Builders of circuit-board handling machines need a small multi-cup vacuum gripper block for the end of a pick-and-place arm. Their boards are drilled, slotted and part-routed, so the gripper seldom meets an unbroken face and often hangs half over an edge. It must hold on whatever surface is left. Drilling dust comes in with the air.

We supply these builders, who bolt the block into their own machines. Their technicians must be able to renew the worn contact face on the robot with one hand tool.

The robot offers a flat adapter plate, which may be wider than the block. It has four M3 screws, 14 mm apart along the block's long side and 16 mm across, reaching 5 mm into the block. Two 3 mm m6 dowels, 14 mm apart on the long centre line, stand out 2 mm. One 6 mm polyurethane tube brings vacuum of −60 to −80 kPa from an ejector of 50 to 60 L/min, and a blow-off pulse.

The maker is a small machining shop with three-axis machines. Assembly is by hand at one bench.

| Target | Value |
|---|---|
| Yearly volume | 1,000 |
| Payload, face down, centred, fully covered | 1.2 kg |
| Holding force over load at rest, −60 kPa | at least 1.75 |
| The same in a 5 m/s² lift, −80 kPa | at least 1.5 |
| Payload with half the face uncovered, or on an upright face, at rest, −60 kPa | 0.6 kg, same 1.75 |
| Grip lost to one 3 mm hole anywhere | at most 10 % |
| Nominal size | 30 × 42 mm |
| Outline without the tube connection | within 34 × 47 mm |
| Short side with the tube connection | at most 52 mm |
| Adapter face to work | at most 30 mm |
| Mass | at most 65 g |
| Arm overtravel taken up | 0.5 mm |
| Board out of parallel | 1° either way |

---

**How finely to divide the suction**

The load is 1.2 × 9.81 = 11.8 N at rest and 1.2 × 14.81 = 17.8 N in the lift. At −60 kPa a factor of 1.75 needs 20.6 N, or 343 mm² of sealed area. The lift needs 26.7 N at −80 kPa, or 333 mm². Both fit easily on a 30 × 42 face. The 3 mm hole is the harder demand. Four cups of about 11 mm would give the area, but one hole then costs a quarter of the grip.

So I go to many small cups: nine columns at 4.5 mm, seven rows at 4.1 mm, alternate rows shifted by 1 mm. Four places go to screws, which leaves 59 cups. Each lip is 3.5 mm across and seals on a 3.0 mm circle, so 59 × 7.07 = 417 mm² in all. That holds 25.0 N at −60 kPa and 33.4 N at −80 kPa. On a 2.9 mm circle the 25 cups that a half-covered face leaves whole would hold 9.9 N, short of the 10.3 N that 0.6 kg needs. A 3 mm hole can touch three lips at most, or 5 % of the grip.

Fifty-nine separate cups would have to be pushed on by hand at this pitch, and each could come off. I mould them as one silicone pad.

**What the open cups do**

With half the face over an edge, up to 34 cups suck free air, counting the middle row that the edge cuts. A fixed restrictor in each is the simplest answer. To hold 34 open cups to 10 L/min, each may pass 0.29 L/min, which means a hole of about 0.2 mm. A covered cup that leaks 0.3 L/min on a rough board would then lose nearly all its vacuum. I want a cell that stays open for a covered cup and shuts for an open one.

Each cell therefore gets a loose 2 mm stainless ball in a 2.3 mm chamber. Rushing air carries the ball 1 mm onto a conical seat over a 0.8 mm duct. The ball weighs 0.33 mN and the gap round it is π/4 × (2.3² − 2²) = 1.0 mm². I estimate that it shuts at 0.58 L/min, so 34 open cups need 20 L/min. About 35 of the ejector's 50 L/min should get through the fitting and a metre of tube. A chamber 0.06 mm oversize needs about 0.71 L/min, so this bore is the one to gauge.

A ball that sealed perfectly would never reopen under a cup that is covered late. A 0.5 mm notch across each seat leaves a gap 0.054 mm high, which empties such a cup and lets its ball drop. There are no springs, since any spring would raise the closing flow. Face down, weight returns the balls. On an upright face only the blow-off pulse does.

On the cup side a 0.25 mm PET film stops each ball. A round hole small enough to stop the ball would be plugged by it, so each opening is a slot, 2.2 × 0.8 mm, which stays open at both ends. Dust would jam the notch, so a polyester mesh with 0.025 mm openings lies ahead. Tape on both faces of the mesh binds it, and its adhesive meets in the weave so that air cannot creep from cell to cell.

**Metalwork**

The valves need a shared vacuum space behind them, and a three-axis cutter cannot reach into a closed block. I split it into a 9.5 mm rear body and a 5 mm front plate, both 6061-T6, milled from flat bar, tumbled and clear anodised. At a thousand a year that needs no casting tool.

A 1 mm gallery in the plate joins the ducts. The body's 0.6 mm spigot centres the plate with 0.05 mm play a side and leaves 0.4 mm for air. A cross-shaped pocket runs between the screws, and its 7.5 mm deep part passes between the mounting threads to the port. A 1 mm O-ring, squeezed 20 % in a 0.8 mm groove, seals the seam. Four small ones seal round the M2 body screws.

A 1/8 inch pipe port is 9.7 mm across and cannot go into a 9.5 mm body. I use a bought M5 push-in fitting for the 6 mm tube, with a bonded washer. Its hexagon is 13.5 mm over corners and its axis lies 4.2 mm behind the seam, so the corners reach 10.95 mm back. A wide adapter on the plain back face would foul them. A 2 mm mounting boss puts the adapter at 11.5 mm, which clears by 0.55 mm. The boss carries the M3 threads, 5.5 mm deep, and dowel holes reamed to 3.02 mm, so that the block still slips off after anodising.

**A pad that gives but stays flat**

A pad screwed down rigidly leaves only the lips to take up misalignment. I float it on closed-cell EPDM foam, which also seals between cells. Foam 3.5 mm thick is squeezed to 2.5 mm at rest, or 29 %. At roughly 30 kPa over 1,040 mm² it pushes with about 30 N.

That push and the 17.8 N load would bow bare silicone between its screws. A 1.2 mm aluminium 5052 stiffener is moulded in. With 48 N spread over the 27 mm screw span, and 14 mm of metal left between the holes, it bends about 0.09 mm. At 0.8 mm thick it would bend 0.29 mm, half the depth of a lip.

The stiffener slides on four M1.6 shoulder screws, each tight on a post of the plate. The shoulder is 1.9 mm long and the stiffener 1.2 mm thick, so the stroke is 0.7 mm and ends on the posts, metal to metal. If all 48 N hung on two screws, each would carry 24 N over 1.27 mm², or 19 MPa.

Behind every cup a silicone nipple, 2.2 mm at its root, plugs a 2 mm hole in the foam. The shifted rows do not match when the pad is turned round, so an off-centre 1.5 mm pin passes through the pack into the pad. A reversed pad stands 1.6 mm off its seat.

**Assembly and service**

O-rings go into the body. The plate, with its pin pressed in, goes on the spigot, then the body screws from the back. The fitting goes in before the block is mounted, because the adapter may hide its hexagon. With the chambers upward, a template drops one ball into each. Film, tape, mesh, tape and foam are bonded as one pack and pushed over the posts. The pad and its four screws close the block.

Four cross-recess screws free the pad. The foam's post holes are 0.2 mm smaller than the posts, so the pack and the balls stay put while the pad is changed on the robot. To clean the valves, the block comes off and is turned chambers up. There is no cable; the tube is the only line.

**Check against the brief**

- Volume, 1,000 a year: the processes suit it, but machining and bench hours are still to be worked out against the shop's capacity; not costed.
- 1.2 kg at rest, −60 kPa: met, 25.0 / 11.8 = 2.12 against 1.75.
- In the lift, −80 kPa: met, 33.4 / 17.8 = 1.88 against 1.5. At −60 kPa it would be only 1.4, so fast moves at full load need the deeper vacuum.
- 0.6 kg, half covered: not shown yet. A board edge along the long centre line cuts the middle row and leaves 25 whole cups. With the load centred on them, 25 × 7.07 mm² × 0.06 N/mm² = 10.6 N, and 10.6 / 5.9 = 1.80. The required 1.75 takes 58.3 kPa at the cups, while the shut valves leak about 34 × 0.2 = 6.8 L/min. The ejector's vacuum at that flow is to be asked of the builders; if it is lower, the notches must shrink, and the mesh openings with them. Neighbouring lips stand only 0.7 mm apart, so a trial must show that they don't touch when pressed flat, and that 25 of them hold 1.75 × 5.9 = 10.3 N while the shut valves leak through their notches. Valve closing is to be tested.
- 0.6 kg, upright: 2.12 if friction is 0.5; to be tested.
- One 3 mm hole: 5 % of the sealed area, inside the 10 % limit if the open valves shut; to be tested.
- Nominal 30 × 42 mm: met by the metalwork.
- Outline: met, 30.4 × 42.4 mm over the pad's skirt, within 34 × 47 mm.
- Short side with fitting: met, 46.4 mm of 52 mm.
- Adapter to work: met, 25.5 mm of 30 mm.
- Mass: I aimed at 50 g and the pieces add up to about 56 g. That is inside 65 g; to be weighed.
- Overtravel: met, 0.7 mm for 0.5 mm.
- Parallelism: met. Over the outer edges of heads and posts, 0.7 / 30 gives 1.3° along and 0.7 / 19.4 gives 2.1° across. With the board 1° out along the block, the pad's centre can still sink 0.44 mm, and the lips must take the rest of the 0.5 mm overtravel.
- Adapter and tube: met. The threads stand 14 × 16 mm apart, 5.5 mm deep for 5 mm of screw, and the fitting takes 6 mm tube.
- Dowels: the depth is met, 2.5 mm for 2 mm. The largest m6 dowel leaves only 0.012 mm in its hole, less the anodising, so the spacing tolerance must be worked out before release, or one hole made a slot.
- Drilling dust: the mesh openings are under half the notch's gap; how soon they clog between blow-offs is to be tested.
- Pad change on the robot: met by the layout, with one screwdriver; the foam's hold on the pack is to be tested.

Three weak spots remain. If the chambers come out 0.06 mm oversize, a 50 L/min ejector shuts the valves only once about 10 cups are covered, so a smaller contact may not grip; a closing trial must fix the bore's tolerance first. The pad starts to sink only at about 30 N, so thin boards need support under the pick; whether the machines give it is a question for the builders, and without it the foam must be softer. The foam will take a set with time, which makes pad and pack the wear parts.

design.py (build123d, millimetres) builds the pieces and their assembly, and ends with product, the parts list, where each made piece names the folder of its shop programs. Its other words: bodies: what moves as one, the first standing still; joins: how the copies of a body hold; joints: a tree, each at 0 in the pose drawn; holds_by: the pair that keeps a setting, or hand, or load; flexible: thin and springy; stops: copies that meet at the end of a range; order: each copy with the way it comes from, and how far; show: about six seconds of the product at work; stands: false if it is held, hung or bolted down; mounted: what a wall, door or bench holds; bends: pressed aside as the other moves; part_of: the larger machine; in_place: wound, tied or threaded where it sits; limbs: a latch, tab or flap that bends as part of its piece; carries: the load of its use; yearly: how many are made in a year; spec: the ratings, loads, sizes and flows of such a product; tools: tool points with their payload.

FILE: design.py
"""Multi-cup vacuum gripper block, 30 x 42, with a self-closing ball valve behind each of its 59 cups."""
import math

from build123d import *


# The layers are built flat: X along the long side, Y toward the port, Z out of the cups.
LENGTH, WIDTH, CORNER_R = 42, 30, 0.8
EDGE_CHAMFER = 0.25
LEAD_IN = 0.3

# Cup grid: alternate rows are shifted, and four places go to the screws
COLUMNS, ROWS = 9, 7
PITCH_X, PITCH_Y, STAGGER = 4.5, 4.1, 1
SCREW_COLUMNS, SCREW_ROWS = (1, 7), (1, 5)

# Key pin, midway between three cells and off both centre lines: screen, foam and pad seat one way only
KEY_X, KEY_Y = 6.25, 6.6
PIN_D, PIN_L, PIN_SEAT, PIN_TIP = 1.5, 8, 3.4, 0.2  # ISO 8741 grooved pin in a blind drilled hole
KEY_HOLE_D, KEY_POCKET_DEPTH = 1.8, 2.5  # clears the pin over the pad's whole stroke
KEY_POCKET_D = 1.7  # in the pad: the core pin that forms it passes the stiffener's laser-cut key hole

# Rear body; Z = 0 is the seam
BODY_T = 9.5
PORT_DEPTH = 4.2  # the port's axis behind the seam
PORT_THREAD, PORT_PITCH, PORT_WALL = 5, 0.8, 5.5  # ISO 261 M5 port
SPIGOT_L, SPIGOT_W, SPIGOT_R, SPIGOT_H = 38.2, 26.2, 1.4, 0.6  # pilots the plate and backs the body seal
CORD, GROOVE_W, GROOVE_DEPTH = 1, 1.2, 0.8  # O-rings squeezed 20%
POCKET_DEPTH, POCKET_WALL, POCKET_R, POCKET_NOSE_R = 2.5, 1, 3.5, 1  # vacuum pocket
WELL_DEPTH, WELL_W = 7.5, 8  # its deep part, which passes between the mounting threads to the port
SCREW_MARGIN = 3.5  # from a screw's axis to the pocket
LAND_D, SEAL_SEAT_D, SCREW_SEAL_BORE = 6.2, 4.6, 2.5  # sealed land round each body screw
SCREW_THREAD, SCREW_PITCH, SCREW_CLEARANCE = 2, 0.4, 2.4
COUNTERBORE_D, COUNTERBORE_DEPTH = 4.4, 3.6
BOSS_L, BOSS_W, BOSS_R, BOSS_H = 20, 22, 3, 2  # mounting boss: a flat adapter of any size clears the hexagon's corners by 0.55
MOUNT_X, MOUNT_Y = 14, 16  # four ISO 261 M3 threads for the robot's adapter plate
MOUNT_THREAD, MOUNT_PITCH, MOUNT_DEPTH, MOUNT_DRILLED = 3, 0.5, 5.5, 7
DOWEL_D, DOWEL_DEPTH, DOWEL_DRILLED, DOWEL_CORE = 3, 2.5, 3, 2.8  # two reamed holes for the adapter's ISO 2338 dowels
DOWEL_OVERSIZE = 0.02  # room for the anodising, so that the block slips on and off m6 dowels
MOUTH, FINE_MOUTH = 0.15, 0.1  # chamfer at the mouth of a hole
DRILL_ANGLE = 118

# Front plate; Z = 0 is the seam
PLATE_T = 5
GALLERY_DEPTH, PILOT_PLAY = 1, 0.05  # joins all ducts to the pocket
CHAMBER_D, CHAMBER_DEPTH = 2.3, 2.4  # the gap round the ball sets the flow that shuts the valve
DUCT_D, BALL_D = 0.8, 2  # the ball meets the cone on a circle of 1.03, clear of the duct's edge
NOTCH_D, NOTCH_OFFSET = 0.5, 0.55  # bypass notch in each seat
POST_D, POST_MOUTH = 3.6, 0.05  # posts that carry the pad's shoulder screws and end its stroke
BODY_THREAD_DEPTH = 3.7  # from the gallery, for the body screws

# Filter pack: screen, tape, mesh, tape and foam are bonded to each other, and only clamped on the plate
SCREEN_L, SCREEN_W, SCREEN_R, SCREEN_T = 41.2, 29.2, 1, 0.25
SCREEN_PLAY = 0.2  # round each post
SLOT_L, SLOT_W = 2.2, 0.8  # over each chamber: a ball at rest leaves both ends open
TAPE_T, TAPE_HOLE_D = 0.1, 2.2
MESH_T = 0.05  # woven polyester with openings of 0.025, under half the bypass's height

# Foam layer
FOAM_FITTED = 3
FOAM_T = 3.5  # free thickness: squeezed 29% between the upper tape and the pad, and 49% at the end of the pad's stroke
FOAM_HOLE_D = 2
FOAM_GRIP = 0.2  # on each post: it keeps the pack and the balls in place while the pad is changed

# Cup pad, silicone of 45 Shore A, and the stiffener that it is moulded round; Z = 0 is the pad's back
SKIRT_L, SKIRT_W, SKIRT_R, SKIRT_H = 42.4, 30.4, 1.2, 1.5
PAD_T, PAD_STEP, PAD_BLEND, PAD_EDGE_R = 3, 0.4, 0.5, 0.2
CUP_H, STEM_D, STEM_H, NECK_D, NECK_H = 3, 2.6, 1.6, 2.2, 2.1
LIP_D, LIP_T, CUP_DEPTH, CUP_BORE = 3.5, 0.25, 0.6, 1  # seals on a circle of 3.0: 25 cups then hold half the payload
CUP_BORE_BACK = 1.1
CUP_TILT = 10  # how far a lip turns on its neck to follow the work
RING_D, RING_BORE, RING_H = 4.6, 3.2, 0.5  # raised round each screw head
BACK_SKIN = 0.5  # silicone behind the stiffener, tied to the face through its 59 holes and round its edge
NIPPLE_D, NIPPLE_TIP_D, NIPPLE_H = 2.2, 1.8, 1  # plugs each hole of the foam
POST_RELIEF_D = 4  # bares the stiffener where it meets a post
STIFFENER_L, STIFFENER_W, STIFFENER_R, STIFFENER_T = 40.8, 28.8, 1, 1.2
STIFFENER_HOLE_D = 2.1  # lined with silicone
GUIDE_HOLE_D = 2.2  # slides and tilts on a screw's shoulder

# Screws
PAD_HEAD_D, PAD_HEAD_H, PAD_HEAD_RIM = 3, 1.9, 1.6  # fillister head, level with its ring
CROSS_SPAN, CROSS_W, CROSS_DEPTH = 2, 0.5, 1
SHOULDER_D, SHOULDER_L = 2, 1.9  # the stiffener and its stroke
PAD_THREAD, PAD_PITCH, PAD_THREAD_L = 1.6, 0.35, 2.5
BODY_SCREW_L, CAP_D, CAP_H, KEY_AF, KEY_DEPTH = 10, 3.8, 2, 1.5, 1.1  # ISO 4762 M2

# Push-in fitting for 6 mm tube (ISO 14743); heights from the face that bears on its washer
WASHER_D, WASHER_T = 8, 0.4
WASHER_BORE, BEAD_D, BEAD_T, BEAD_EDGE = 6.6, 6, 0.5, 0.1  # bead squeezed 20%
STUD_L, STUD_BORE = 4, 2.5
COLLAR_D, COLLAR_TOP = 9.2, 2.1
HEX_AF, HEX_CORNERS, HEX_FOOT, HEX_TOP, HEX_CHAMFER = 12, 13.5, 2.5, 8.9, 0.5
BARREL_D, BARREL_TOP, DOME_D, DOME_H = 11.8, 11.5, 10, 1.7
CARTRIDGE_D, CARTRIDGE_TOP = 9.6, 13
SLEEVE_D, SLEEVE_T, SLEEVE_EDGE_R, SLEEVE_NECK_D, SLEEVE_TRAVEL = 11.8, 1.6, 0.3, 7.7, 1.2
TUBE_BORE = 6.2  # takes 6 mm tube
TEETH, TOOTH_GAP, CLAW_TIP_D, CLAW_DROP = 12, 0.6, 5.7, 0.9
TUBE_STOP, SEAL_FLOOR, SEAL_TOP, CLAW_LEVEL, CATCH_LEVEL = 2, 4.4, 6.4, 9.4, 11.6
TUBE_SEAL_D, TUBE_LIP_D, TUBE_SEAL_SQUEEZE = 8.4, 5.6, 0.3
CLAW_ROOT_D, CLAW_T = 8.6, 0.15
BARB_D, BARB_H, NOSE_LEVEL, NOSE_LAND, SLEEVE_PLAY = 8.4, 0.8, 8.8, 0.2, 0.1


def place(column, row):
    return (column - (COLUMNS - 1) / 2) * PITCH_X + (-1) ** row * STAGGER / 2, (row - (ROWS - 1) / 2) * PITCH_Y


SCREWS = [place(c, r) for r in SCREW_ROWS for c in SCREW_COLUMNS]
CELLS = [place(c, r) for r in range(ROWS) for c in range(COLUMNS) if place(c, r) not in SCREWS]
NOTCHES = [(x - math.copysign(NOTCH_OFFSET, x), y) for x, y in CELLS]
MOUNTS = [(i * MOUNT_X / 2, j * MOUNT_Y / 2) for j in (-1, 1) for i in (-1, 1)]
DOWELS = [(i * MOUNT_X / 2, 0) for i in (-1, 1)]
KEY = (KEY_X, KEY_Y)

POINT_SLOPE = 1 / math.tan(math.radians(DRILL_ANGLE / 2))
MOUNT_LEVEL = -BODY_T - BOSS_H
DOWEL_HOLE_D = DOWEL_D + DOWEL_OVERSIZE
MESH_LEVEL = PLATE_T + SCREEN_T + TAPE_T
PAD_LEVEL = PLATE_T + FOAM_FITTED
HEAD_LEVEL = PAD_LEVEL + BACK_SKIN + STIFFENER_T
POST_TOP = HEAD_LEVEL - SHOULDER_L
PAD_STROKE = round(SHOULDER_L - STIFFENER_T, 2)
CHAMBER_FLOOR = PLATE_T - CHAMBER_DEPTH
SEAT_APEX = CHAMBER_FLOOR - CHAMBER_D / 2 * POINT_SLOPE
BALL_OPEN = PLATE_T - math.sqrt(BALL_D ** 2 - SLOT_W ** 2) / 2
BALL_SHUT = SEAT_APEX + BALL_D / 2 / math.sin(math.radians(DRILL_ANGLE / 2))
BALL_TRAVEL = round(BALL_OPEN - BALL_SHUT, 2)
SLEEVE_TOP = CARTRIDGE_TOP + SLEEVE_TRAVEL + SLEEVE_T

# The pocket's two levels: (left, right) of the arm that runs toward the port, and depth
POCKET = (SCREWS[0][0] + SCREW_MARGIN, SCREWS[-1][0] - SCREW_MARGIN, POCKET_DEPTH)
WELL = (-WELL_W / 2, WELL_W / 2, WELL_DEPTH)


def pocket_corners(left, right):
    """(x, y, radius) of one level of the vacuum pocket: a cross between the screws, short of the port's wall"""
    waist = SCREWS[-1][1] - SCREW_MARGIN
    end, foot, head = SPIGOT_L / 2 - POCKET_WALL, POCKET_WALL - SPIGOT_W / 2, WIDTH / 2 - PORT_WALL
    return [(right, foot, POCKET_R), (right, -waist, POCKET_NOSE_R), (end, -waist, POCKET_R), (end, waist, POCKET_R),
            (right, waist, POCKET_NOSE_R), (right, head, POCKET_R), (left, head, POCKET_R), (left, waist, POCKET_NOSE_R),
            (-end, waist, POCKET_R), (-end, -waist, POCKET_R), (left, -waist, POCKET_NOSE_R), (left, foot, POCKET_R)]


def make_rear_body():
    with BuildPart() as body:
        with BuildSketch():
            RectangleRounded(LENGTH, WIDTH, CORNER_R)
        extrude(amount=-BODY_T)
        chamfer(body.edges().filter_by(Plane.XY), EDGE_CHAMFER)
        # Mounting boss
        with BuildSketch(Plane.XY.offset(-BODY_T)):
            RectangleRounded(BOSS_L, BOSS_W, BOSS_R)
        extrude(amount=-BOSS_H)
        chamfer(body.edges().group_by(Axis.Z)[0], EDGE_CHAMFER)
        # Seal groove, and the spigot that is its inner wall
        with BuildSketch():
            RectangleRounded(SPIGOT_L + 2 * GROOVE_W, SPIGOT_W + 2 * GROOVE_W, SPIGOT_R + GROOVE_W)
        extrude(amount=-GROOVE_DEPTH, mode=Mode.SUBTRACT)
        with BuildSketch(Plane.XY.offset(-GROOVE_DEPTH)):
            RectangleRounded(SPIGOT_L, SPIGOT_W, SPIGOT_R)
        extrude(amount=GROOVE_DEPTH + SPIGOT_H)
        chamfer(body.edges().group_by(Axis.Z)[-1], LEAD_IN)
        # Vacuum pocket
        for left, right, depth in (POCKET, WELL):
            corners = pocket_corners(left, right)
            with BuildSketch(Plane.XY.offset(SPIGOT_H)) as pocket:
                Polygon(*[(x, y) for x, y, _ in corners], align=None)
                for x, y, radius in corners:
                    fillet(pocket.vertices().sort_by_distance((x, y, 0))[0], radius)
            extrude(amount=-SPIGOT_H - depth, mode=Mode.SUBTRACT)
        # Lands that meet the plate, each with a seat for its screw's seal
        with BuildSketch(Plane.XY.offset(SPIGOT_H)):
            with Locations(*SCREWS):
                Circle(LAND_D / 2)
        extrude(amount=GALLERY_DEPTH - SPIGOT_H)
        with Locations(Plane.XY.offset(GALLERY_DEPTH)), Locations(*SCREWS):
            Hole(SEAL_SEAT_D / 2, GROOVE_DEPTH)
        # Back face: body screws
        with Locations(Plane((0, 0, -BODY_T), x_dir=(1, 0, 0), z_dir=(0, 0, -1))):
            with Locations(*SCREWS):
                CounterBoreHole(SCREW_CLEARANCE / 2, COUNTERBORE_D / 2, COUNTERBORE_DEPTH)
                CounterSinkHole(COUNTERBORE_D / 2, COUNTERBORE_D / 2 + MOUTH, COUNTERBORE_DEPTH, 90)
        # Boss: dowel holes and mounting threads, all blind
        with Locations(Plane((0, 0, MOUNT_LEVEL), x_dir=(1, 0, 0), z_dir=(0, 0, -1))):
            with Locations(*DOWELS):
                CounterSinkHole(DOWEL_HOLE_D / 2, DOWEL_D / 2 + MOUTH, DOWEL_DEPTH, 90)
                Hole(DOWEL_CORE / 2, DOWEL_DRILLED)
            with Locations(*MOUNTS):
                core_r = (MOUNT_THREAD - MOUNT_PITCH) / 2
                CounterSinkHole(MOUNT_THREAD / 2, MOUNT_THREAD / 2 + MOUTH, MOUNT_DEPTH, 90)
                Hole(core_r, MOUNT_DRILLED)
                with Locations((0, 0, -MOUNT_DRILLED)):
                    Cone(0, core_r, core_r * POINT_SLOPE, align=(Align.CENTER, Align.CENTER, Align.MAX), mode=Mode.SUBTRACT)
        # Vacuum port
        with Locations(Plane((0, WIDTH / 2, -PORT_DEPTH), z_dir=(0, 1, 0))):
            CounterSinkHole(PORT_THREAD / 2, PORT_THREAD / 2 + MOUTH, PORT_WALL + PORT_PITCH, 90)
    return body.part


def valve_cell():
    """The room of one valve: chamber, conical seat and duct"""
    r, duct_r = CHAMBER_D / 2, DUCT_D / 2
    with BuildPart() as cell:
        with BuildSketch(Plane.XZ):
            Polygon((0, 0), (duct_r, 0), (duct_r, SEAT_APEX + duct_r * POINT_SLOPE), (r, CHAMBER_FLOOR), (r, PLATE_T - FINE_MOUTH),
                    (r + FINE_MOUTH, PLATE_T), (0, PLATE_T), align=None)
        revolve(axis=Axis.Z)
    return cell.part


def make_front_plate():
    cell = valve_cell()
    with BuildPart() as plate:
        with BuildSketch():
            RectangleRounded(LENGTH, WIDTH, CORNER_R)
        extrude(amount=PLATE_T)
        chamfer(plate.edges().filter_by(Plane.XY), EDGE_CHAMFER)
        # Gallery, whose wall takes the body's spigot
        with BuildSketch():
            RectangleRounded(SPIGOT_L + 2 * PILOT_PLAY, SPIGOT_W + 2 * PILOT_PLAY, SPIGOT_R + PILOT_PLAY)
        extrude(amount=GALLERY_DEPTH, mode=Mode.SUBTRACT)
        # Posts: a pad screw enters from the front and a body screw from the back
        with BuildSketch(Plane.XY.offset(PLATE_T)):
            with Locations(*SCREWS):
                Circle(POST_D / 2)
        extrude(amount=POST_TOP - PLATE_T)
        chamfer(plate.edges().group_by(Axis.Z)[-1], LEAD_IN)
        with Locations(Plane.XY.offset(POST_TOP)), Locations(*SCREWS):
            CounterSinkHole(PAD_THREAD / 2, PAD_THREAD / 2 + POST_MOUTH, POST_TOP, 90)
        with Locations(Plane((0, 0, GALLERY_DEPTH), x_dir=(1, 0, 0), z_dir=(0, 0, -1))), Locations(*SCREWS):
            CounterSinkHole(SCREW_THREAD / 2, SCREW_THREAD / 2 + FINE_MOUTH, BODY_THREAD_DEPTH, 90)
        # Seat of the key pin
        with Locations((*KEY, PLATE_T)):
            CounterSinkHole(PIN_D / 2, PIN_D / 2 + FINE_MOUTH, PIN_SEAT, 90)
        with Locations(*CELLS):
            add(cell, mode=Mode.SUBTRACT)
        # A notch across each seat leaks a little, so that a shut valve opens again once its cup is covered
        with BuildSketch():
            with Locations(*NOTCHES):
                Circle(NOTCH_D / 2)
        extrude(amount=CHAMBER_FLOOR, mode=Mode.SUBTRACT)
    return plate.part


def pack_blank():
    """The outline of screen, tape and mesh, with the holes for the posts and the key pin"""
    with BuildSketch() as blank:
        RectangleRounded(SCREEN_L, SCREEN_W, SCREEN_R)
        with Locations(*SCREWS):
            Circle(POST_D / 2 + SCREEN_PLAY, mode=Mode.SUBTRACT)
        with Locations(KEY):
            Circle(KEY_HOLE_D / 2, mode=Mode.SUBTRACT)
    return blank.sketch


def make_retainer_screen():
    """A film that stops the balls short of the mesh; the foam presses it flat on the plate round every chamber"""
    blank = pack_blank()
    with BuildPart() as screen:
        with BuildSketch():
            add(blank)
            with Locations(*CELLS):
                SlotOverall(SLOT_L, SLOT_W, rotation=90, mode=Mode.SUBTRACT)
        extrude(amount=SCREEN_T)
    return screen.part


def make_screen_tape():
    """One on each side of the mesh: their adhesive meets in the weave and keeps the cells apart"""
    blank = pack_blank()
    with BuildPart() as tape:
        with BuildSketch():
            add(blank)
            with Locations(*CELLS):
                Circle(TAPE_HOLE_D / 2, mode=Mode.SUBTRACT)
        extrude(amount=TAPE_T)
    return tape.part


def make_filter_mesh():
    """Keeps grit out of the valves, and is flushed by each blow-off."""
    blank = pack_blank()
    with BuildPart() as mesh:
        extrude(blank, amount=MESH_T)
    return mesh.part


def make_foam_layer():
    """The pad's cushion and return spring, and the seal between the cells; its rim closes over the screen's edge."""
    with BuildPart() as foam:
        with BuildSketch():
            RectangleRounded(LENGTH, WIDTH, CORNER_R)
            with Locations(*CELLS):
                Circle(FOAM_HOLE_D / 2, mode=Mode.SUBTRACT)
            with Locations(KEY):
                Circle(KEY_HOLE_D / 2, mode=Mode.SUBTRACT)
            with Locations(*SCREWS):
                Circle((POST_D - FOAM_GRIP) / 2, mode=Mode.SUBTRACT)
        extrude(amount=FOAM_T)
    return foam.part


def make_pad_stiffener():
    """Keeps the lips in one plane, and floats on the foam between the posts and the screws' heads"""
    with BuildPart() as stiffener:
        with BuildSketch():
            RectangleRounded(STIFFENER_L, STIFFENER_W, STIFFENER_R)
            with Locations(*CELLS):
                Circle(STIFFENER_HOLE_D / 2, mode=Mode.SUBTRACT)
            with Locations(*SCREWS):
                Circle(GUIDE_HOLE_D / 2, mode=Mode.SUBTRACT)
            with Locations(KEY):
                Circle(KEY_HOLE_D / 2, mode=Mode.SUBTRACT)
        extrude(amount=STIFFENER_T)
    return stiffener.part


def cup():
    """One cup on Z = 0: stem, rounded shoulder, neck and flared lip."""
    with BuildPart() as one:
        with BuildSketch(Plane.XZ):
            with BuildLine():
                Polyline((NECK_D / 2, NECK_H), (LIP_D / 2, CUP_H - LIP_T), (LIP_D / 2, CUP_H), (LIP_D / 2 - LIP_T, CUP_H),
                         (CUP_BORE / 2, CUP_H - CUP_DEPTH), (0, CUP_H - CUP_DEPTH), (0, 0), (STEM_D / 2, 0), (STEM_D / 2, STEM_H))
                TangentArc((STEM_D / 2, STEM_H), (NECK_D / 2, NECK_H), tangent=(0, 1))
            make_face()
        revolve(axis=Axis.Z)
    return one.part


def cup_bore():
    """The air way of one cup, widening toward the pad's back"""
    with BuildPart() as bore:
        with Locations((0, 0, -NIPPLE_H)):
            Cone(CUP_BORE_BACK / 2, CUP_BORE / 2, NIPPLE_H + PAD_T + CUP_H - CUP_DEPTH, align=(Align.CENTER, Align.CENTER, Align.MIN))
    return bore.part


def cup_nipple():
    """Stands behind a cup in its hole of the foam, which the vacuum draws tight on it"""
    with BuildPart() as nipple:
        Cone(NIPPLE_TIP_D / 2, NIPPLE_D / 2, NIPPLE_H, align=(Align.CENTER, Align.CENTER, Align.MAX))
    return nipple.part


def make_cup_pad():
    one, nipple, bore = cup(), cup_nipple(), cup_bore()
    with BuildPart() as pad:
        # Skirt, step and raised face
        with BuildSketch():
            RectangleRounded(SKIRT_L, SKIRT_W, SKIRT_R)
        extrude(amount=SKIRT_H + PAD_STEP)
        chamfer(pad.edges().group_by(Axis.Z)[-1], PAD_STEP)
        extrude(pad.faces().sort_by(Axis.Z)[-1], amount=PAD_T - SKIRT_H - PAD_STEP)
        fillet(pad.edges().filter_by(Plane.XY).filter_by_position(Axis.Z, SKIRT_H / 2, PAD_T - PAD_EDGE_R), PAD_BLEND)
        fillet(pad.edges().group_by(Axis.Z)[-1], PAD_EDGE_R)
        # Room of the stiffener, shut in on both faces
        with BuildSketch(Plane.XY.offset(BACK_SKIN)):
            RectangleRounded(STIFFENER_L, STIFFENER_W, STIFFENER_R)
            with Locations(*CELLS):
                Circle(STIFFENER_HOLE_D / 2, mode=Mode.SUBTRACT)
            with Locations(KEY):
                Circle(KEY_HOLE_D / 2, mode=Mode.SUBTRACT)
        extrude(amount=STIFFENER_T, mode=Mode.SUBTRACT)
        with Locations(Plane.XY.offset(PAD_T)):
            with Locations(*SCREWS):
                Cylinder(RING_D / 2, RING_H, align=(Align.CENTER, Align.CENTER, Align.MIN))
        fillet(pad.edges().group_by(Axis.Z)[-1], PAD_EDGE_R)
        with Locations(Plane.XY.offset(PAD_T)):
            with Locations(*SCREWS):
                Hole(RING_BORE / 2)
            with Locations(*CELLS):
                add(one)
        # Back: reliefs for the posts, the key pin's blind pocket, and the nipples
        with Locations(*SCREWS):
            Hole(POST_RELIEF_D / 2, BACK_SKIN)
        with Locations(KEY):
            Hole(KEY_POCKET_D / 2, KEY_POCKET_DEPTH)
        with Locations(*CELLS):
            add(nipple)
            add(bore, mode=Mode.SUBTRACT)
    return pad.part


def make_valve_ball():
    with BuildPart() as ball:
        Sphere(BALL_D / 2)
    return ball.part


def make_body_seal():
    """A 40 x 1 O-ring as it lies in the groove"""
    with BuildPart() as seal:
        with BuildSketch(mode=Mode.PRIVATE) as run:
            RectangleRounded(SPIGOT_L + GROOVE_W, SPIGOT_W + GROOVE_W, SPIGOT_R + GROOVE_W / 2)
        path = run.sketch.wire()
        with BuildSketch(Plane(path @ 0, z_dir=path % 0)):
            Circle(CORD / 2)
        sweep(path=path)
    return seal.part


def make_screw_seal():
    with BuildPart() as seal:
        Torus((SCREW_SEAL_BORE + CORD) / 2, CORD / 2)
    return seal.part


def make_body_screw():
    with BuildPart() as screw:
        with BuildSketch():
            Circle(CAP_D / 2)
        extrude(amount=CAP_H)
        with BuildSketch():
            Circle(SCREW_THREAD / 2)
        extrude(amount=-BODY_SCREW_L)
        chamfer(screw.edges().group_by(Axis.Z)[0] + screw.edges().group_by(Axis.Z)[-1], SCREW_PITCH / 2)
        with BuildSketch(Plane.XY.offset(CAP_H)):
            RegularPolygon(KEY_AF / 2, 6, major_radius=False)
        extrude(amount=-KEY_DEPTH, mode=Mode.SUBTRACT)
    return screw.part


def make_pad_screw():
    """A shoulder screw: it is tight on its post, and leaves the pad free to sink."""
    head_r, shoulder_r, shank_r, tip = PAD_HEAD_D / 2, SHOULDER_D / 2, PAD_THREAD / 2, -SHOULDER_L - PAD_THREAD_L
    with BuildPart() as screw:
        with BuildSketch(Plane.XZ):
            with BuildLine():
                Polyline((0, PAD_HEAD_H), (0, tip), (shank_r, tip), (shank_r, -SHOULDER_L), (shoulder_r, -SHOULDER_L), (shoulder_r, 0),
                         (head_r, 0), (head_r, PAD_HEAD_RIM))
                TangentArc((0, PAD_HEAD_H), (head_r, PAD_HEAD_RIM), tangent=(1, 0))
            make_face()
        revolve(axis=Axis.Z)
        chamfer(screw.edges().group_by(Axis.Z)[0], PAD_PITCH / 2)
        # Cross recess
        for side in (Plane.XZ, Plane.YZ):
            with BuildSketch(side):
                Polygon((-CROSS_SPAN / 2, PAD_HEAD_H), (-CROSS_W / 2, PAD_HEAD_H - CROSS_DEPTH), (CROSS_W / 2, PAD_HEAD_H - CROSS_DEPTH), (CROSS_SPAN / 2, PAD_HEAD_H), align=None)
            extrude(amount=CROSS_W / 2, both=True, mode=Mode.SUBTRACT)
    return screw.part


def make_key_pin():
    """Its three grooves, which grip the drilled hole, are left out"""
    with BuildPart() as pin:
        with BuildSketch():
            Circle(PIN_D / 2)
        extrude(amount=PIN_L)
        chamfer(pin.edges().filter_by(Plane.XY), PIN_TIP)
    return pin.part


def make_port_washer():
    """The steel ring of the fitting's bonded seal: it takes the tightening force and sets the bead's squeeze."""
    with BuildPart() as washer:
        with BuildSketch():
            Circle(WASHER_D / 2)
            Circle(WASHER_BORE / 2, mode=Mode.SUBTRACT)
        extrude(amount=WASHER_T / 2, both=True)
    return washer.part


def make_port_seal():
    """The nitrile bead inside that ring; its thin inner edge keeps both on the stud"""
    with BuildPart() as seal:
        with BuildSketch(Plane.XZ):
            upper = [(PORT_THREAD / 2, BEAD_EDGE / 2), (BEAD_D / 2, BEAD_T / 2), (WASHER_BORE / 2, BEAD_EDGE)]
            Polygon(*[(r, -z) for r, z in upper], *upper[::-1], align=None)
        revolve(axis=Axis.Z)
    return seal.part


def make_fitting_body():
    stud_r, collar_r, barrel_r, corner_r = PORT_THREAD / 2, COLLAR_D / 2, BARREL_D / 2, HEX_CORNERS / 2
    with BuildPart() as fitting:
        # Turned outside: stud, collar, blank of the hexagon and domed barrel
        with BuildSketch(Plane.XZ):
            with BuildLine():
                Polyline((DOME_D / 2, BARREL_TOP), (0, BARREL_TOP), (0, -STUD_L), (stud_r - PORT_PITCH / 2, -STUD_L), (stud_r, PORT_PITCH / 2 - STUD_L), (stud_r, 0),
                         (collar_r - LEAD_IN, 0), (collar_r, LEAD_IN), (collar_r, COLLAR_TOP), (barrel_r, HEX_FOOT), (corner_r, HEX_FOOT + HEX_CHAMFER),
                         (corner_r, HEX_TOP - HEX_CHAMFER), (barrel_r, HEX_TOP), (barrel_r, BARREL_TOP - DOME_H))
                TangentArc((barrel_r, BARREL_TOP - DOME_H), (DOME_D / 2, BARREL_TOP), tangent=(0, 1))
            make_face()
        revolve(axis=Axis.Z)
        with BuildSketch():
            Circle(HEX_CORNERS)
            RegularPolygon(HEX_AF / 2, 6, major_radius=False, mode=Mode.SUBTRACT)
        extrude(amount=HEX_TOP, mode=Mode.SUBTRACT)
        # Stepped bore
        for d, floor in ((CARTRIDGE_D, SEAL_TOP), (TUBE_SEAL_D, SEAL_FLOOR), (TUBE_BORE, TUBE_STOP), (STUD_BORE, -STUD_L)):
            with Locations((0, 0, BARREL_TOP)):
                Hole(d / 2, BARREL_TOP - floor)
    return fitting.part


def make_tube_seal():
    outer, bore, top = TUBE_SEAL_D / 2, TUBE_BORE / 2, SEAL_TOP + TUBE_SEAL_SQUEEZE
    with BuildPart() as seal:
        with BuildSketch(Plane.XZ):
            Polygon((bore, SEAL_FLOOR), (outer, SEAL_FLOOR), (outer, top), (bore, top), (TUBE_LIP_D / 2, (SEAL_FLOOR + SEAL_TOP) / 2), align=None)
        revolve(axis=Axis.Z)
    return seal.part


def make_back_ring():
    outer, bore, root = CARTRIDGE_D / 2, TUBE_BORE / 2, CLAW_ROOT_D / 2
    with BuildPart() as ring:
        with BuildSketch(Plane.XZ):
            Polygon((bore, SEAL_TOP), (outer, SEAL_TOP), (outer, CLAW_LEVEL), (root, CLAW_LEVEL), (root, SEAL_TOP + SLEEVE_TRAVEL), (bore, SEAL_TOP + LEAD_IN), align=None)
        revolve(axis=Axis.Z)
    return ring.part


def make_gripping_claw():
    """Its teeth bite the tube, and spring the sleeve back."""
    outer, root, tip = CARTRIDGE_D / 2, CLAW_ROOT_D / 2, CLAW_TIP_D / 2
    with BuildPart() as claw:
        with BuildSketch(Plane.XZ):
            Polygon((tip, -CLAW_DROP), (root, 0), (outer, 0), (outer, CLAW_T), (root, CLAW_T), (tip, CLAW_T - CLAW_DROP), align=None)
        revolve(axis=Axis.Z)
        with BuildSketch():
            with PolarLocations(tip, TEETH):
                Rectangle(2 * (root - tip - CLAW_T), TOOTH_GAP)
        extrude(amount=2 * CLAW_DROP, both=True, mode=Mode.SUBTRACT)
    return claw.part


def make_fitting_cartridge():
    with BuildPart() as cartridge:
        with BuildSketch(Plane.XY.offset(CLAW_LEVEL + CLAW_T)):
            Circle(CARTRIDGE_D / 2)
        extrude(amount=CARTRIDGE_TOP - CLAW_LEVEL - CLAW_T)
        chamfer(cartridge.edges().group_by(Axis.Z)[-1], MOUTH)
        Hole(SLEEVE_NECK_D / 2 + SLEEVE_PLAY / 2)
        Hole(CLAW_ROOT_D / 2, CATCH_LEVEL)
    return cartridge.part


def make_release_sleeve():
    bore, neck, rim, underside = TUBE_BORE / 2, SLEEVE_NECK_D / 2, SLEEVE_D / 2, SLEEVE_TOP - SLEEVE_T
    with BuildPart() as sleeve:
        with BuildSketch(Plane.XZ) as half:
            Polygon((bore, NOSE_LEVEL), (bore + NOSE_LAND, NOSE_LEVEL), (neck, CLAW_LEVEL + BARB_H), (neck, CATCH_LEVEL - BARB_H), (BARB_D / 2, CATCH_LEVEL),
                    (neck, CATCH_LEVEL), (neck, underside), (rim, underside), (rim, SLEEVE_TOP), (bore, SLEEVE_TOP), align=None)
            fillet(half.vertices().group_by(Axis.X)[-1] + half.vertices().group_by(Axis.Y)[-1].sort_by(Axis.X)[:1], SLEEVE_EDGE_R)
        revolve(axis=Axis.Z)
    return sleeve.part


BLOCK = Location((0, 0, SKIRT_W / 2), (90, 0, 0))
FITTING = BLOCK * Location((0, WIDTH / 2 + WASHER_T, -PORT_DEPTH), (-90, 0, 0))

if __name__ == "__main__":
    ball, screw_seal, tape = make_valve_ball(), make_screw_seal(), make_screen_tape()
    body_screw, pad_screw = make_body_screw(), make_pad_screw()
    assembly = Compound(children=[
        BLOCK * make_rear_body(),  # Rear body-1
        BLOCK * Location((0, 0, -GROOVE_DEPTH / 2)) * make_body_seal(),  # Body seal-1
        *[BLOCK * Location((x, y, GALLERY_DEPTH - GROOVE_DEPTH / 2)) * screw_seal for x, y in SCREWS],  # Screw seal
        BLOCK * make_front_plate(),  # Front plate-1
        BLOCK * Location((*KEY, PLATE_T - PIN_SEAT)) * make_key_pin(),  # Key pin-1
        *[BLOCK * Location((x, y, COUNTERBORE_DEPTH - BODY_T), (180, 0, 0)) * body_screw for x, y in SCREWS],  # Body screw
        *[BLOCK * Location((x, y, BALL_OPEN)) * ball for x, y in CELLS],  # Valve ball
        BLOCK * Location((0, 0, PLATE_T)) * make_retainer_screen(),  # Retainer screen-1
        BLOCK * Location((0, 0, MESH_LEVEL - TAPE_T)) * tape,  # Screen tape-1
        BLOCK * Location((0, 0, MESH_LEVEL)) * make_filter_mesh(),  # Filter mesh-1
        BLOCK * Location((0, 0, MESH_LEVEL + MESH_T)) * tape,  # Screen tape-2
        BLOCK * Location((0, 0, PLATE_T)) * make_foam_layer(),  # Foam layer-1
        BLOCK * Location((0, 0, PAD_LEVEL + BACK_SKIN)) * make_pad_stiffener(),  # Pad stiffener-1
        BLOCK * Location((0, 0, PAD_LEVEL)) * make_cup_pad(),  # Cup pad-1
        *[BLOCK * Location((x, y, HEAD_LEVEL)) * pad_screw for x, y in SCREWS],  # Pad screw
        FITTING * Location((0, 0, -WASHER_T / 2)) * make_port_washer(),  # Port washer-1
        FITTING * Location((0, 0, -WASHER_T / 2)) * make_port_seal(),  # Port seal-1
        FITTING * make_fitting_body(),  # Fitting body-1
        FITTING * make_tube_seal(),  # Tube seal-1
        FITTING * make_back_ring(),  # Back ring-1
        FITTING * Location((0, 0, CLAW_LEVEL)) * make_gripping_claw(),  # Gripping claw-1
        FITTING * make_fitting_cartridge(),  # Fitting cartridge-1
        FITTING * make_release_sleeve(),  # Release sleeve-1
    ])


def point(frame, x, y, z):
    return [round(v, 3) for v in (frame * Location((x, y, z))).position]


def copies(name, count):
    return [f"{name}-{k + 1}" for k in range(count)]


def thread(male, d, pitch, start, end):
    return {"male": male, "d": d, "pitch": pitch, "from": list(start), "to": list(end)}


FRONT, BACK, UP = [0, -1, 0], [0, 1, 0], [0, 0, 1]
FITTING_NAME = "push-in fitting PC6-M5 for 6 mm tube, with bonded seal"
BALLS = copies("Valve ball", len(CELLS))
VALVES = [f"valve {k + 1}" for k in range(len(CELLS))]
LIPS = [f"lip {k + 1}" for k in range(len(CELLS))]
# Supply: one 6 mm tube from the robot cell's ejector (50 to 60 L/min, -60 to -80 kPa) and blow-off valve. The block has no electrics and no driven axis.
# Grip: 59 lips that seal on a circle of 3.0 hold 25 N at -60 kPa and 33 N at -80 kPa.
# Rating: 1.2 kg, centred, with the cups down and all covered: a factor of 2.1 at rest at -60 kPa, and of 1.88 under a lift of 5 m/s2 at -80 kPa.
#   An upright face, or half of the cups, takes half of that load.
# Valves: a steel ball of 0.33 mN in a gap of 1 mm2 shuts at 0.58 L/min in an open cup, so 17 L/min shut half of the pad and 34 L/min all of it.
#   At -60 kPa a covered cup may leak 0.3 L/min before its ball lifts; a shut valve passes 0.2 L/min through a bypass 0.054 high.
# Service: with the block on its boss, the four pad screws free the pad, and the filter pack lifts off the posts and bares the balls. Pad and pack are the wear parts.
# Tightening: pad screws 0.04 N m, body screws 0.25 N m, fitting 1 N m before the block is mounted. Its stud has its catalogue length, 4.5 turns in the port.
PAYLOAD_KG, VACUUM_BAR = 1.2, 0.6


def pick(side):
    """A board covers one half of the pad: those lips settle on it, the pad sinks, and the valves of the open cups shut until the blow-off."""
    lips = [name for name, (x, _) in zip(LIPS, CELLS) if side * x > 0]
    open_cells = [name for name, (x, _) in zip(VALVES, CELLS) if side * x < 0]
    return [{"move": {**dict.fromkeys(lips, side * CUP_TILT), "cushion": PAD_STROKE}, "seconds": 0.7},
            {"move": dict.fromkeys(open_cells, BALL_TRAVEL), "seconds": 0.6},
            {"move": {"cushion": 0}, "seconds": 0.6},
            {"move": dict.fromkeys(lips + open_cells, 0), "seconds": 0.6}]


product = {
    "name": "Multi-cup vacuum gripper block 30 x 42",
    "yearly": 1000,
    "pieces": {
        "Rear body": {"folder": "rear_body", "material": "aluminium 6061-T6", "finish": "aluminium"},
        "Front plate": {"folder": "front_plate", "material": "aluminium 6061-T6", "finish": "aluminium"},
        "Screen tape": {"folder": "screen_tape", "material": "PET", "finish": "clear"},  # acrylic adhesive on both faces
        "Retainer screen": {"folder": "retainer_screen", "material": "PET", "finish": "clear"},
        "Filter mesh": {"folder": "filter_mesh", "material": "fabric", "finish": "white fabric"},  # polyester monofilament filter cloth
        "Foam layer": {"folder": "foam_layer", "material": "foam", "finish": "black foam"},  # soft closed-cell EPDM sponge
        "Pad stiffener": {"folder": "pad_stiffener", "material": "aluminium 5052-H32", "finish": "aluminium"},
        "Cup pad": {"folder": "cup_pad", "material": "silicone", "finish": "#0884f4 rubber"},
        "Valve ball": {"bought": "BALL 2", "material": "stainless steel 304", "finish": "stainless steel"},
        "Key pin": {"bought": "grooved pin ISO 8741 1.5x8", "material": "stainless steel 303", "finish": "stainless steel"},
        "Body seal": {"bought": "O-ring 40 x 1 NBR 70", "material": "rubber NBR", "finish": "black rubber"},
        "Screw seal": {"bought": "ORING 2.5x1", "material": "rubber NBR"},
        "Body screw": {"bought": "ISO4762 M2x10"},  # ordered with a nylon locking patch
        "Pad screw": {"bought": "precision shoulder screw M1.6, shoulder 2 x 1.9, cross recess, fillister head 3, with locking patch", "material": "stainless steel 304", "finish": "stainless steel",
                      "threads": [thread(True, PAD_THREAD, PAD_PITCH, (0, 0, -SHOULDER_L), (0, 0, -SHOULDER_L - PAD_THREAD_L))]},
        "Port washer": {"bought": FITTING_NAME, "material": "stainless steel 304", "finish": "blackened steel"},
        "Port seal": {"bought": FITTING_NAME, "material": "rubber NBR", "finish": "black rubber"},
        "Fitting body": {"bought": FITTING_NAME, "material": "brass C360", "finish": "nickel",
                         "threads": [thread(True, PORT_THREAD, PORT_PITCH, (0, 0, 0), (0, 0, -STUD_L))]},
        "Tube seal": {"bought": FITTING_NAME, "material": "rubber NBR", "finish": "black rubber"},
        "Back ring": {"bought": FITTING_NAME, "material": "acetal (POM)", "finish": "black plastic"},
        "Gripping claw": {"bought": FITTING_NAME, "material": "stainless spring steel 301", "finish": "stainless steel", "flexible": True},
        "Fitting cartridge": {"bought": FITTING_NAME, "material": "zinc", "finish": "nickel"},
        "Release sleeve": {"bought": FITTING_NAME, "material": "acetal (POM)", "finish": "black plastic"},
    },
    "bodies": {"block": ["Rear body-1"], "pad": ["Pad stiffener-1", "Cup pad-1"], "sleeve": ["Release sleeve-1"],
               **{f"ball {k + 1}": [ball] for k, ball in enumerate(BALLS)}},
    "joins": [
        ["Cup pad-1", "Pad stiffener-1", "overmould"],
        ["Key pin-1", "Front plate-1", "press"],
        ["Retainer screen-1", "Screen tape-1", "glue"],
        ["Filter mesh-1", "Screen tape-1", "glue"],
        ["Filter mesh-1", "Screen tape-2", "glue"],
        ["Foam layer-1", "Screen tape-2", "glue"],
        ["Foam layer-1", "Front plate-1", "press"],  # pushed over the four posts by hand
        ["Fitting cartridge-1", "Fitting body-1", "press"],  # pressed by the fitting's maker, drawn without its interference
    ],
    "joints": [
        {"name": "cushion", "type": "slide", "on": "block", "moves": "pad", "at": point(BLOCK, 0, 0, HEAD_LEVEL), "axis": BACK,
         "range": [0, PAD_STROKE], "holds_by": ["Foam layer-1", "Cup pad-1"]},
        {"name": "release", "type": "slide", "on": "block", "moves": "sleeve", "at": point(FITTING, 0, 0, CARTRIDGE_TOP), "axis": [0, 0, -1],
         "range": [0, SLEEVE_TRAVEL], "holds_by": ["Gripping claw-1", "Release sleeve-1"]},
        *[{"name": valve, "type": "slide", "on": "block", "moves": f"ball {k + 1}", "at": point(BLOCK, x, y, BALL_OPEN), "axis": BACK,
           "range": [0, BALL_TRAVEL], "holds_by": "load"} for k, (valve, (x, y)) in enumerate(zip(VALVES, CELLS))],
    ],
    "stops": [
        {"joint": "cushion", "at": 0, "between": ["Pad stiffener-1", "Pad screw-1"]},
        {"joint": "cushion", "at": PAD_STROKE, "between": ["Pad stiffener-1", "Front plate-1"]},
        {"joint": "release", "at": 0, "between": ["Release sleeve-1", "Fitting cartridge-1"]},
        {"joint": "release", "at": SLEEVE_TRAVEL, "between": ["Release sleeve-1", "Fitting cartridge-1"]},
        *[{"joint": valve, "at": 0, "between": [ball, "Retainer screen-1"]} for valve, ball in zip(VALVES, BALLS)],
        *[{"joint": valve, "at": BALL_TRAVEL, "between": [ball, "Front plate-1"]} for valve, ball in zip(VALVES, BALLS)],
    ],
    "limbs": [{"name": name, "of": "Cup pad-1", "box": [[x - PITCH_Y / 2, y - PITCH_Y / 2, PAD_T + NECK_H], [x + PITCH_Y / 2, y + PITCH_Y / 2, PAD_T + 2 * CUP_H]],
               "at": point(BLOCK, x, y, PAD_LEVEL + PAD_T + NECK_H), "axis": UP, "range": [-CUP_TILT, CUP_TILT]} for name, (x, y) in zip(LIPS, CELLS)],
    "bends": [["Gripping claw-1", "Release sleeve-1"]],
    "tools": [{"on": "Cup pad-1", "at": point(BLOCK, 0, 0, PAD_LEVEL + PAD_T + CUP_H), "payload_kg": PAYLOAD_KG}],
    "carries": [{"on": ["Cup pad-1"], "newtons": round(PAYLOAD_KG * 9.81), "way": FRONT}],
    "order": [
        {"put": ["Rear body-1"]},
        {"put": ["Body seal-1"], "from": FRONT, "travel": 8},
        {"put": copies("Screw seal", len(SCREWS)), "from": FRONT, "travel": 8},
        {"group": "plate", "steps": [
            {"put": ["Front plate-1"]},
            {"put": ["Key pin-1"], "from": FRONT, "travel": 10},
        ]},
        {"put": ["@plate"], "from": FRONT, "travel": 16},
        {"put": copies("Body screw", len(SCREWS)), "from": BACK, "travel": 20},
        {"put": ["Fitting body-1", "Port washer-1", "Port seal-1", "Tube seal-1", "Back ring-1", "Gripping claw-1", "Fitting cartridge-1", "Release sleeve-1"],
         "from": UP, "travel": 15},
        {"put": BALLS, "from": FRONT, "travel": 25},
        {"group": "filter pack", "steps": [
            {"put": ["Retainer screen-1"]},
            {"put": ["Screen tape-1"], "from": FRONT, "travel": 5},
            {"put": ["Filter mesh-1"], "from": FRONT, "travel": 10},
            {"put": ["Screen tape-2"], "from": FRONT, "travel": 15},
            {"put": ["Foam layer-1"], "from": FRONT, "travel": 20},
        ]},
        {"put": ["@filter pack"], "from": FRONT, "travel": 34},
        {"group": "pad", "steps": [
            {"put": ["Pad stiffener-1"]},
            {"put": ["Cup pad-1"], "in_place": "poured"},  # compression moulded round the stiffener
        ]},
        {"put": ["@pad"], "from": FRONT, "travel": 64},
        {"put": copies("Pad screw", len(SCREWS)), "from": FRONT, "travel": 80},
    ],
    "show": [
        {"move": {"release": SLEEVE_TRAVEL}, "seconds": 0.8},
        {"move": {"release": 0}, "seconds": 0.6},
        *pick(-1),
        *pick(1),
    ],
    "stands": False,
    "mounted": ["Rear body-1"],
    "part_of": "pick-and-place robot",
    "spec": {
        "grams": 50,
        "size": [SKIRT_L, PAD_LEVEL + PAD_T + CUP_H - MOUNT_LEVEL, (SKIRT_W + WIDTH) / 2 + WASHER_T + SLEEVE_TOP],
        "mates": [["Rear body-1", "M3"]],
        "flows": [{"of": "air", "bar": -VACUUM_BAR, "in": point(BLOCK, *CELLS[len(CELLS) // 2], PAD_LEVEL + PAD_T + NECK_H), "out": point(FITTING, 0, 0, TUBE_STOP),
                   "open": dict.fromkeys(VALVES, 0), "shut": dict.fromkeys(VALVES, BALL_TRAVEL), "bore": DUCT_D}],
    },
}
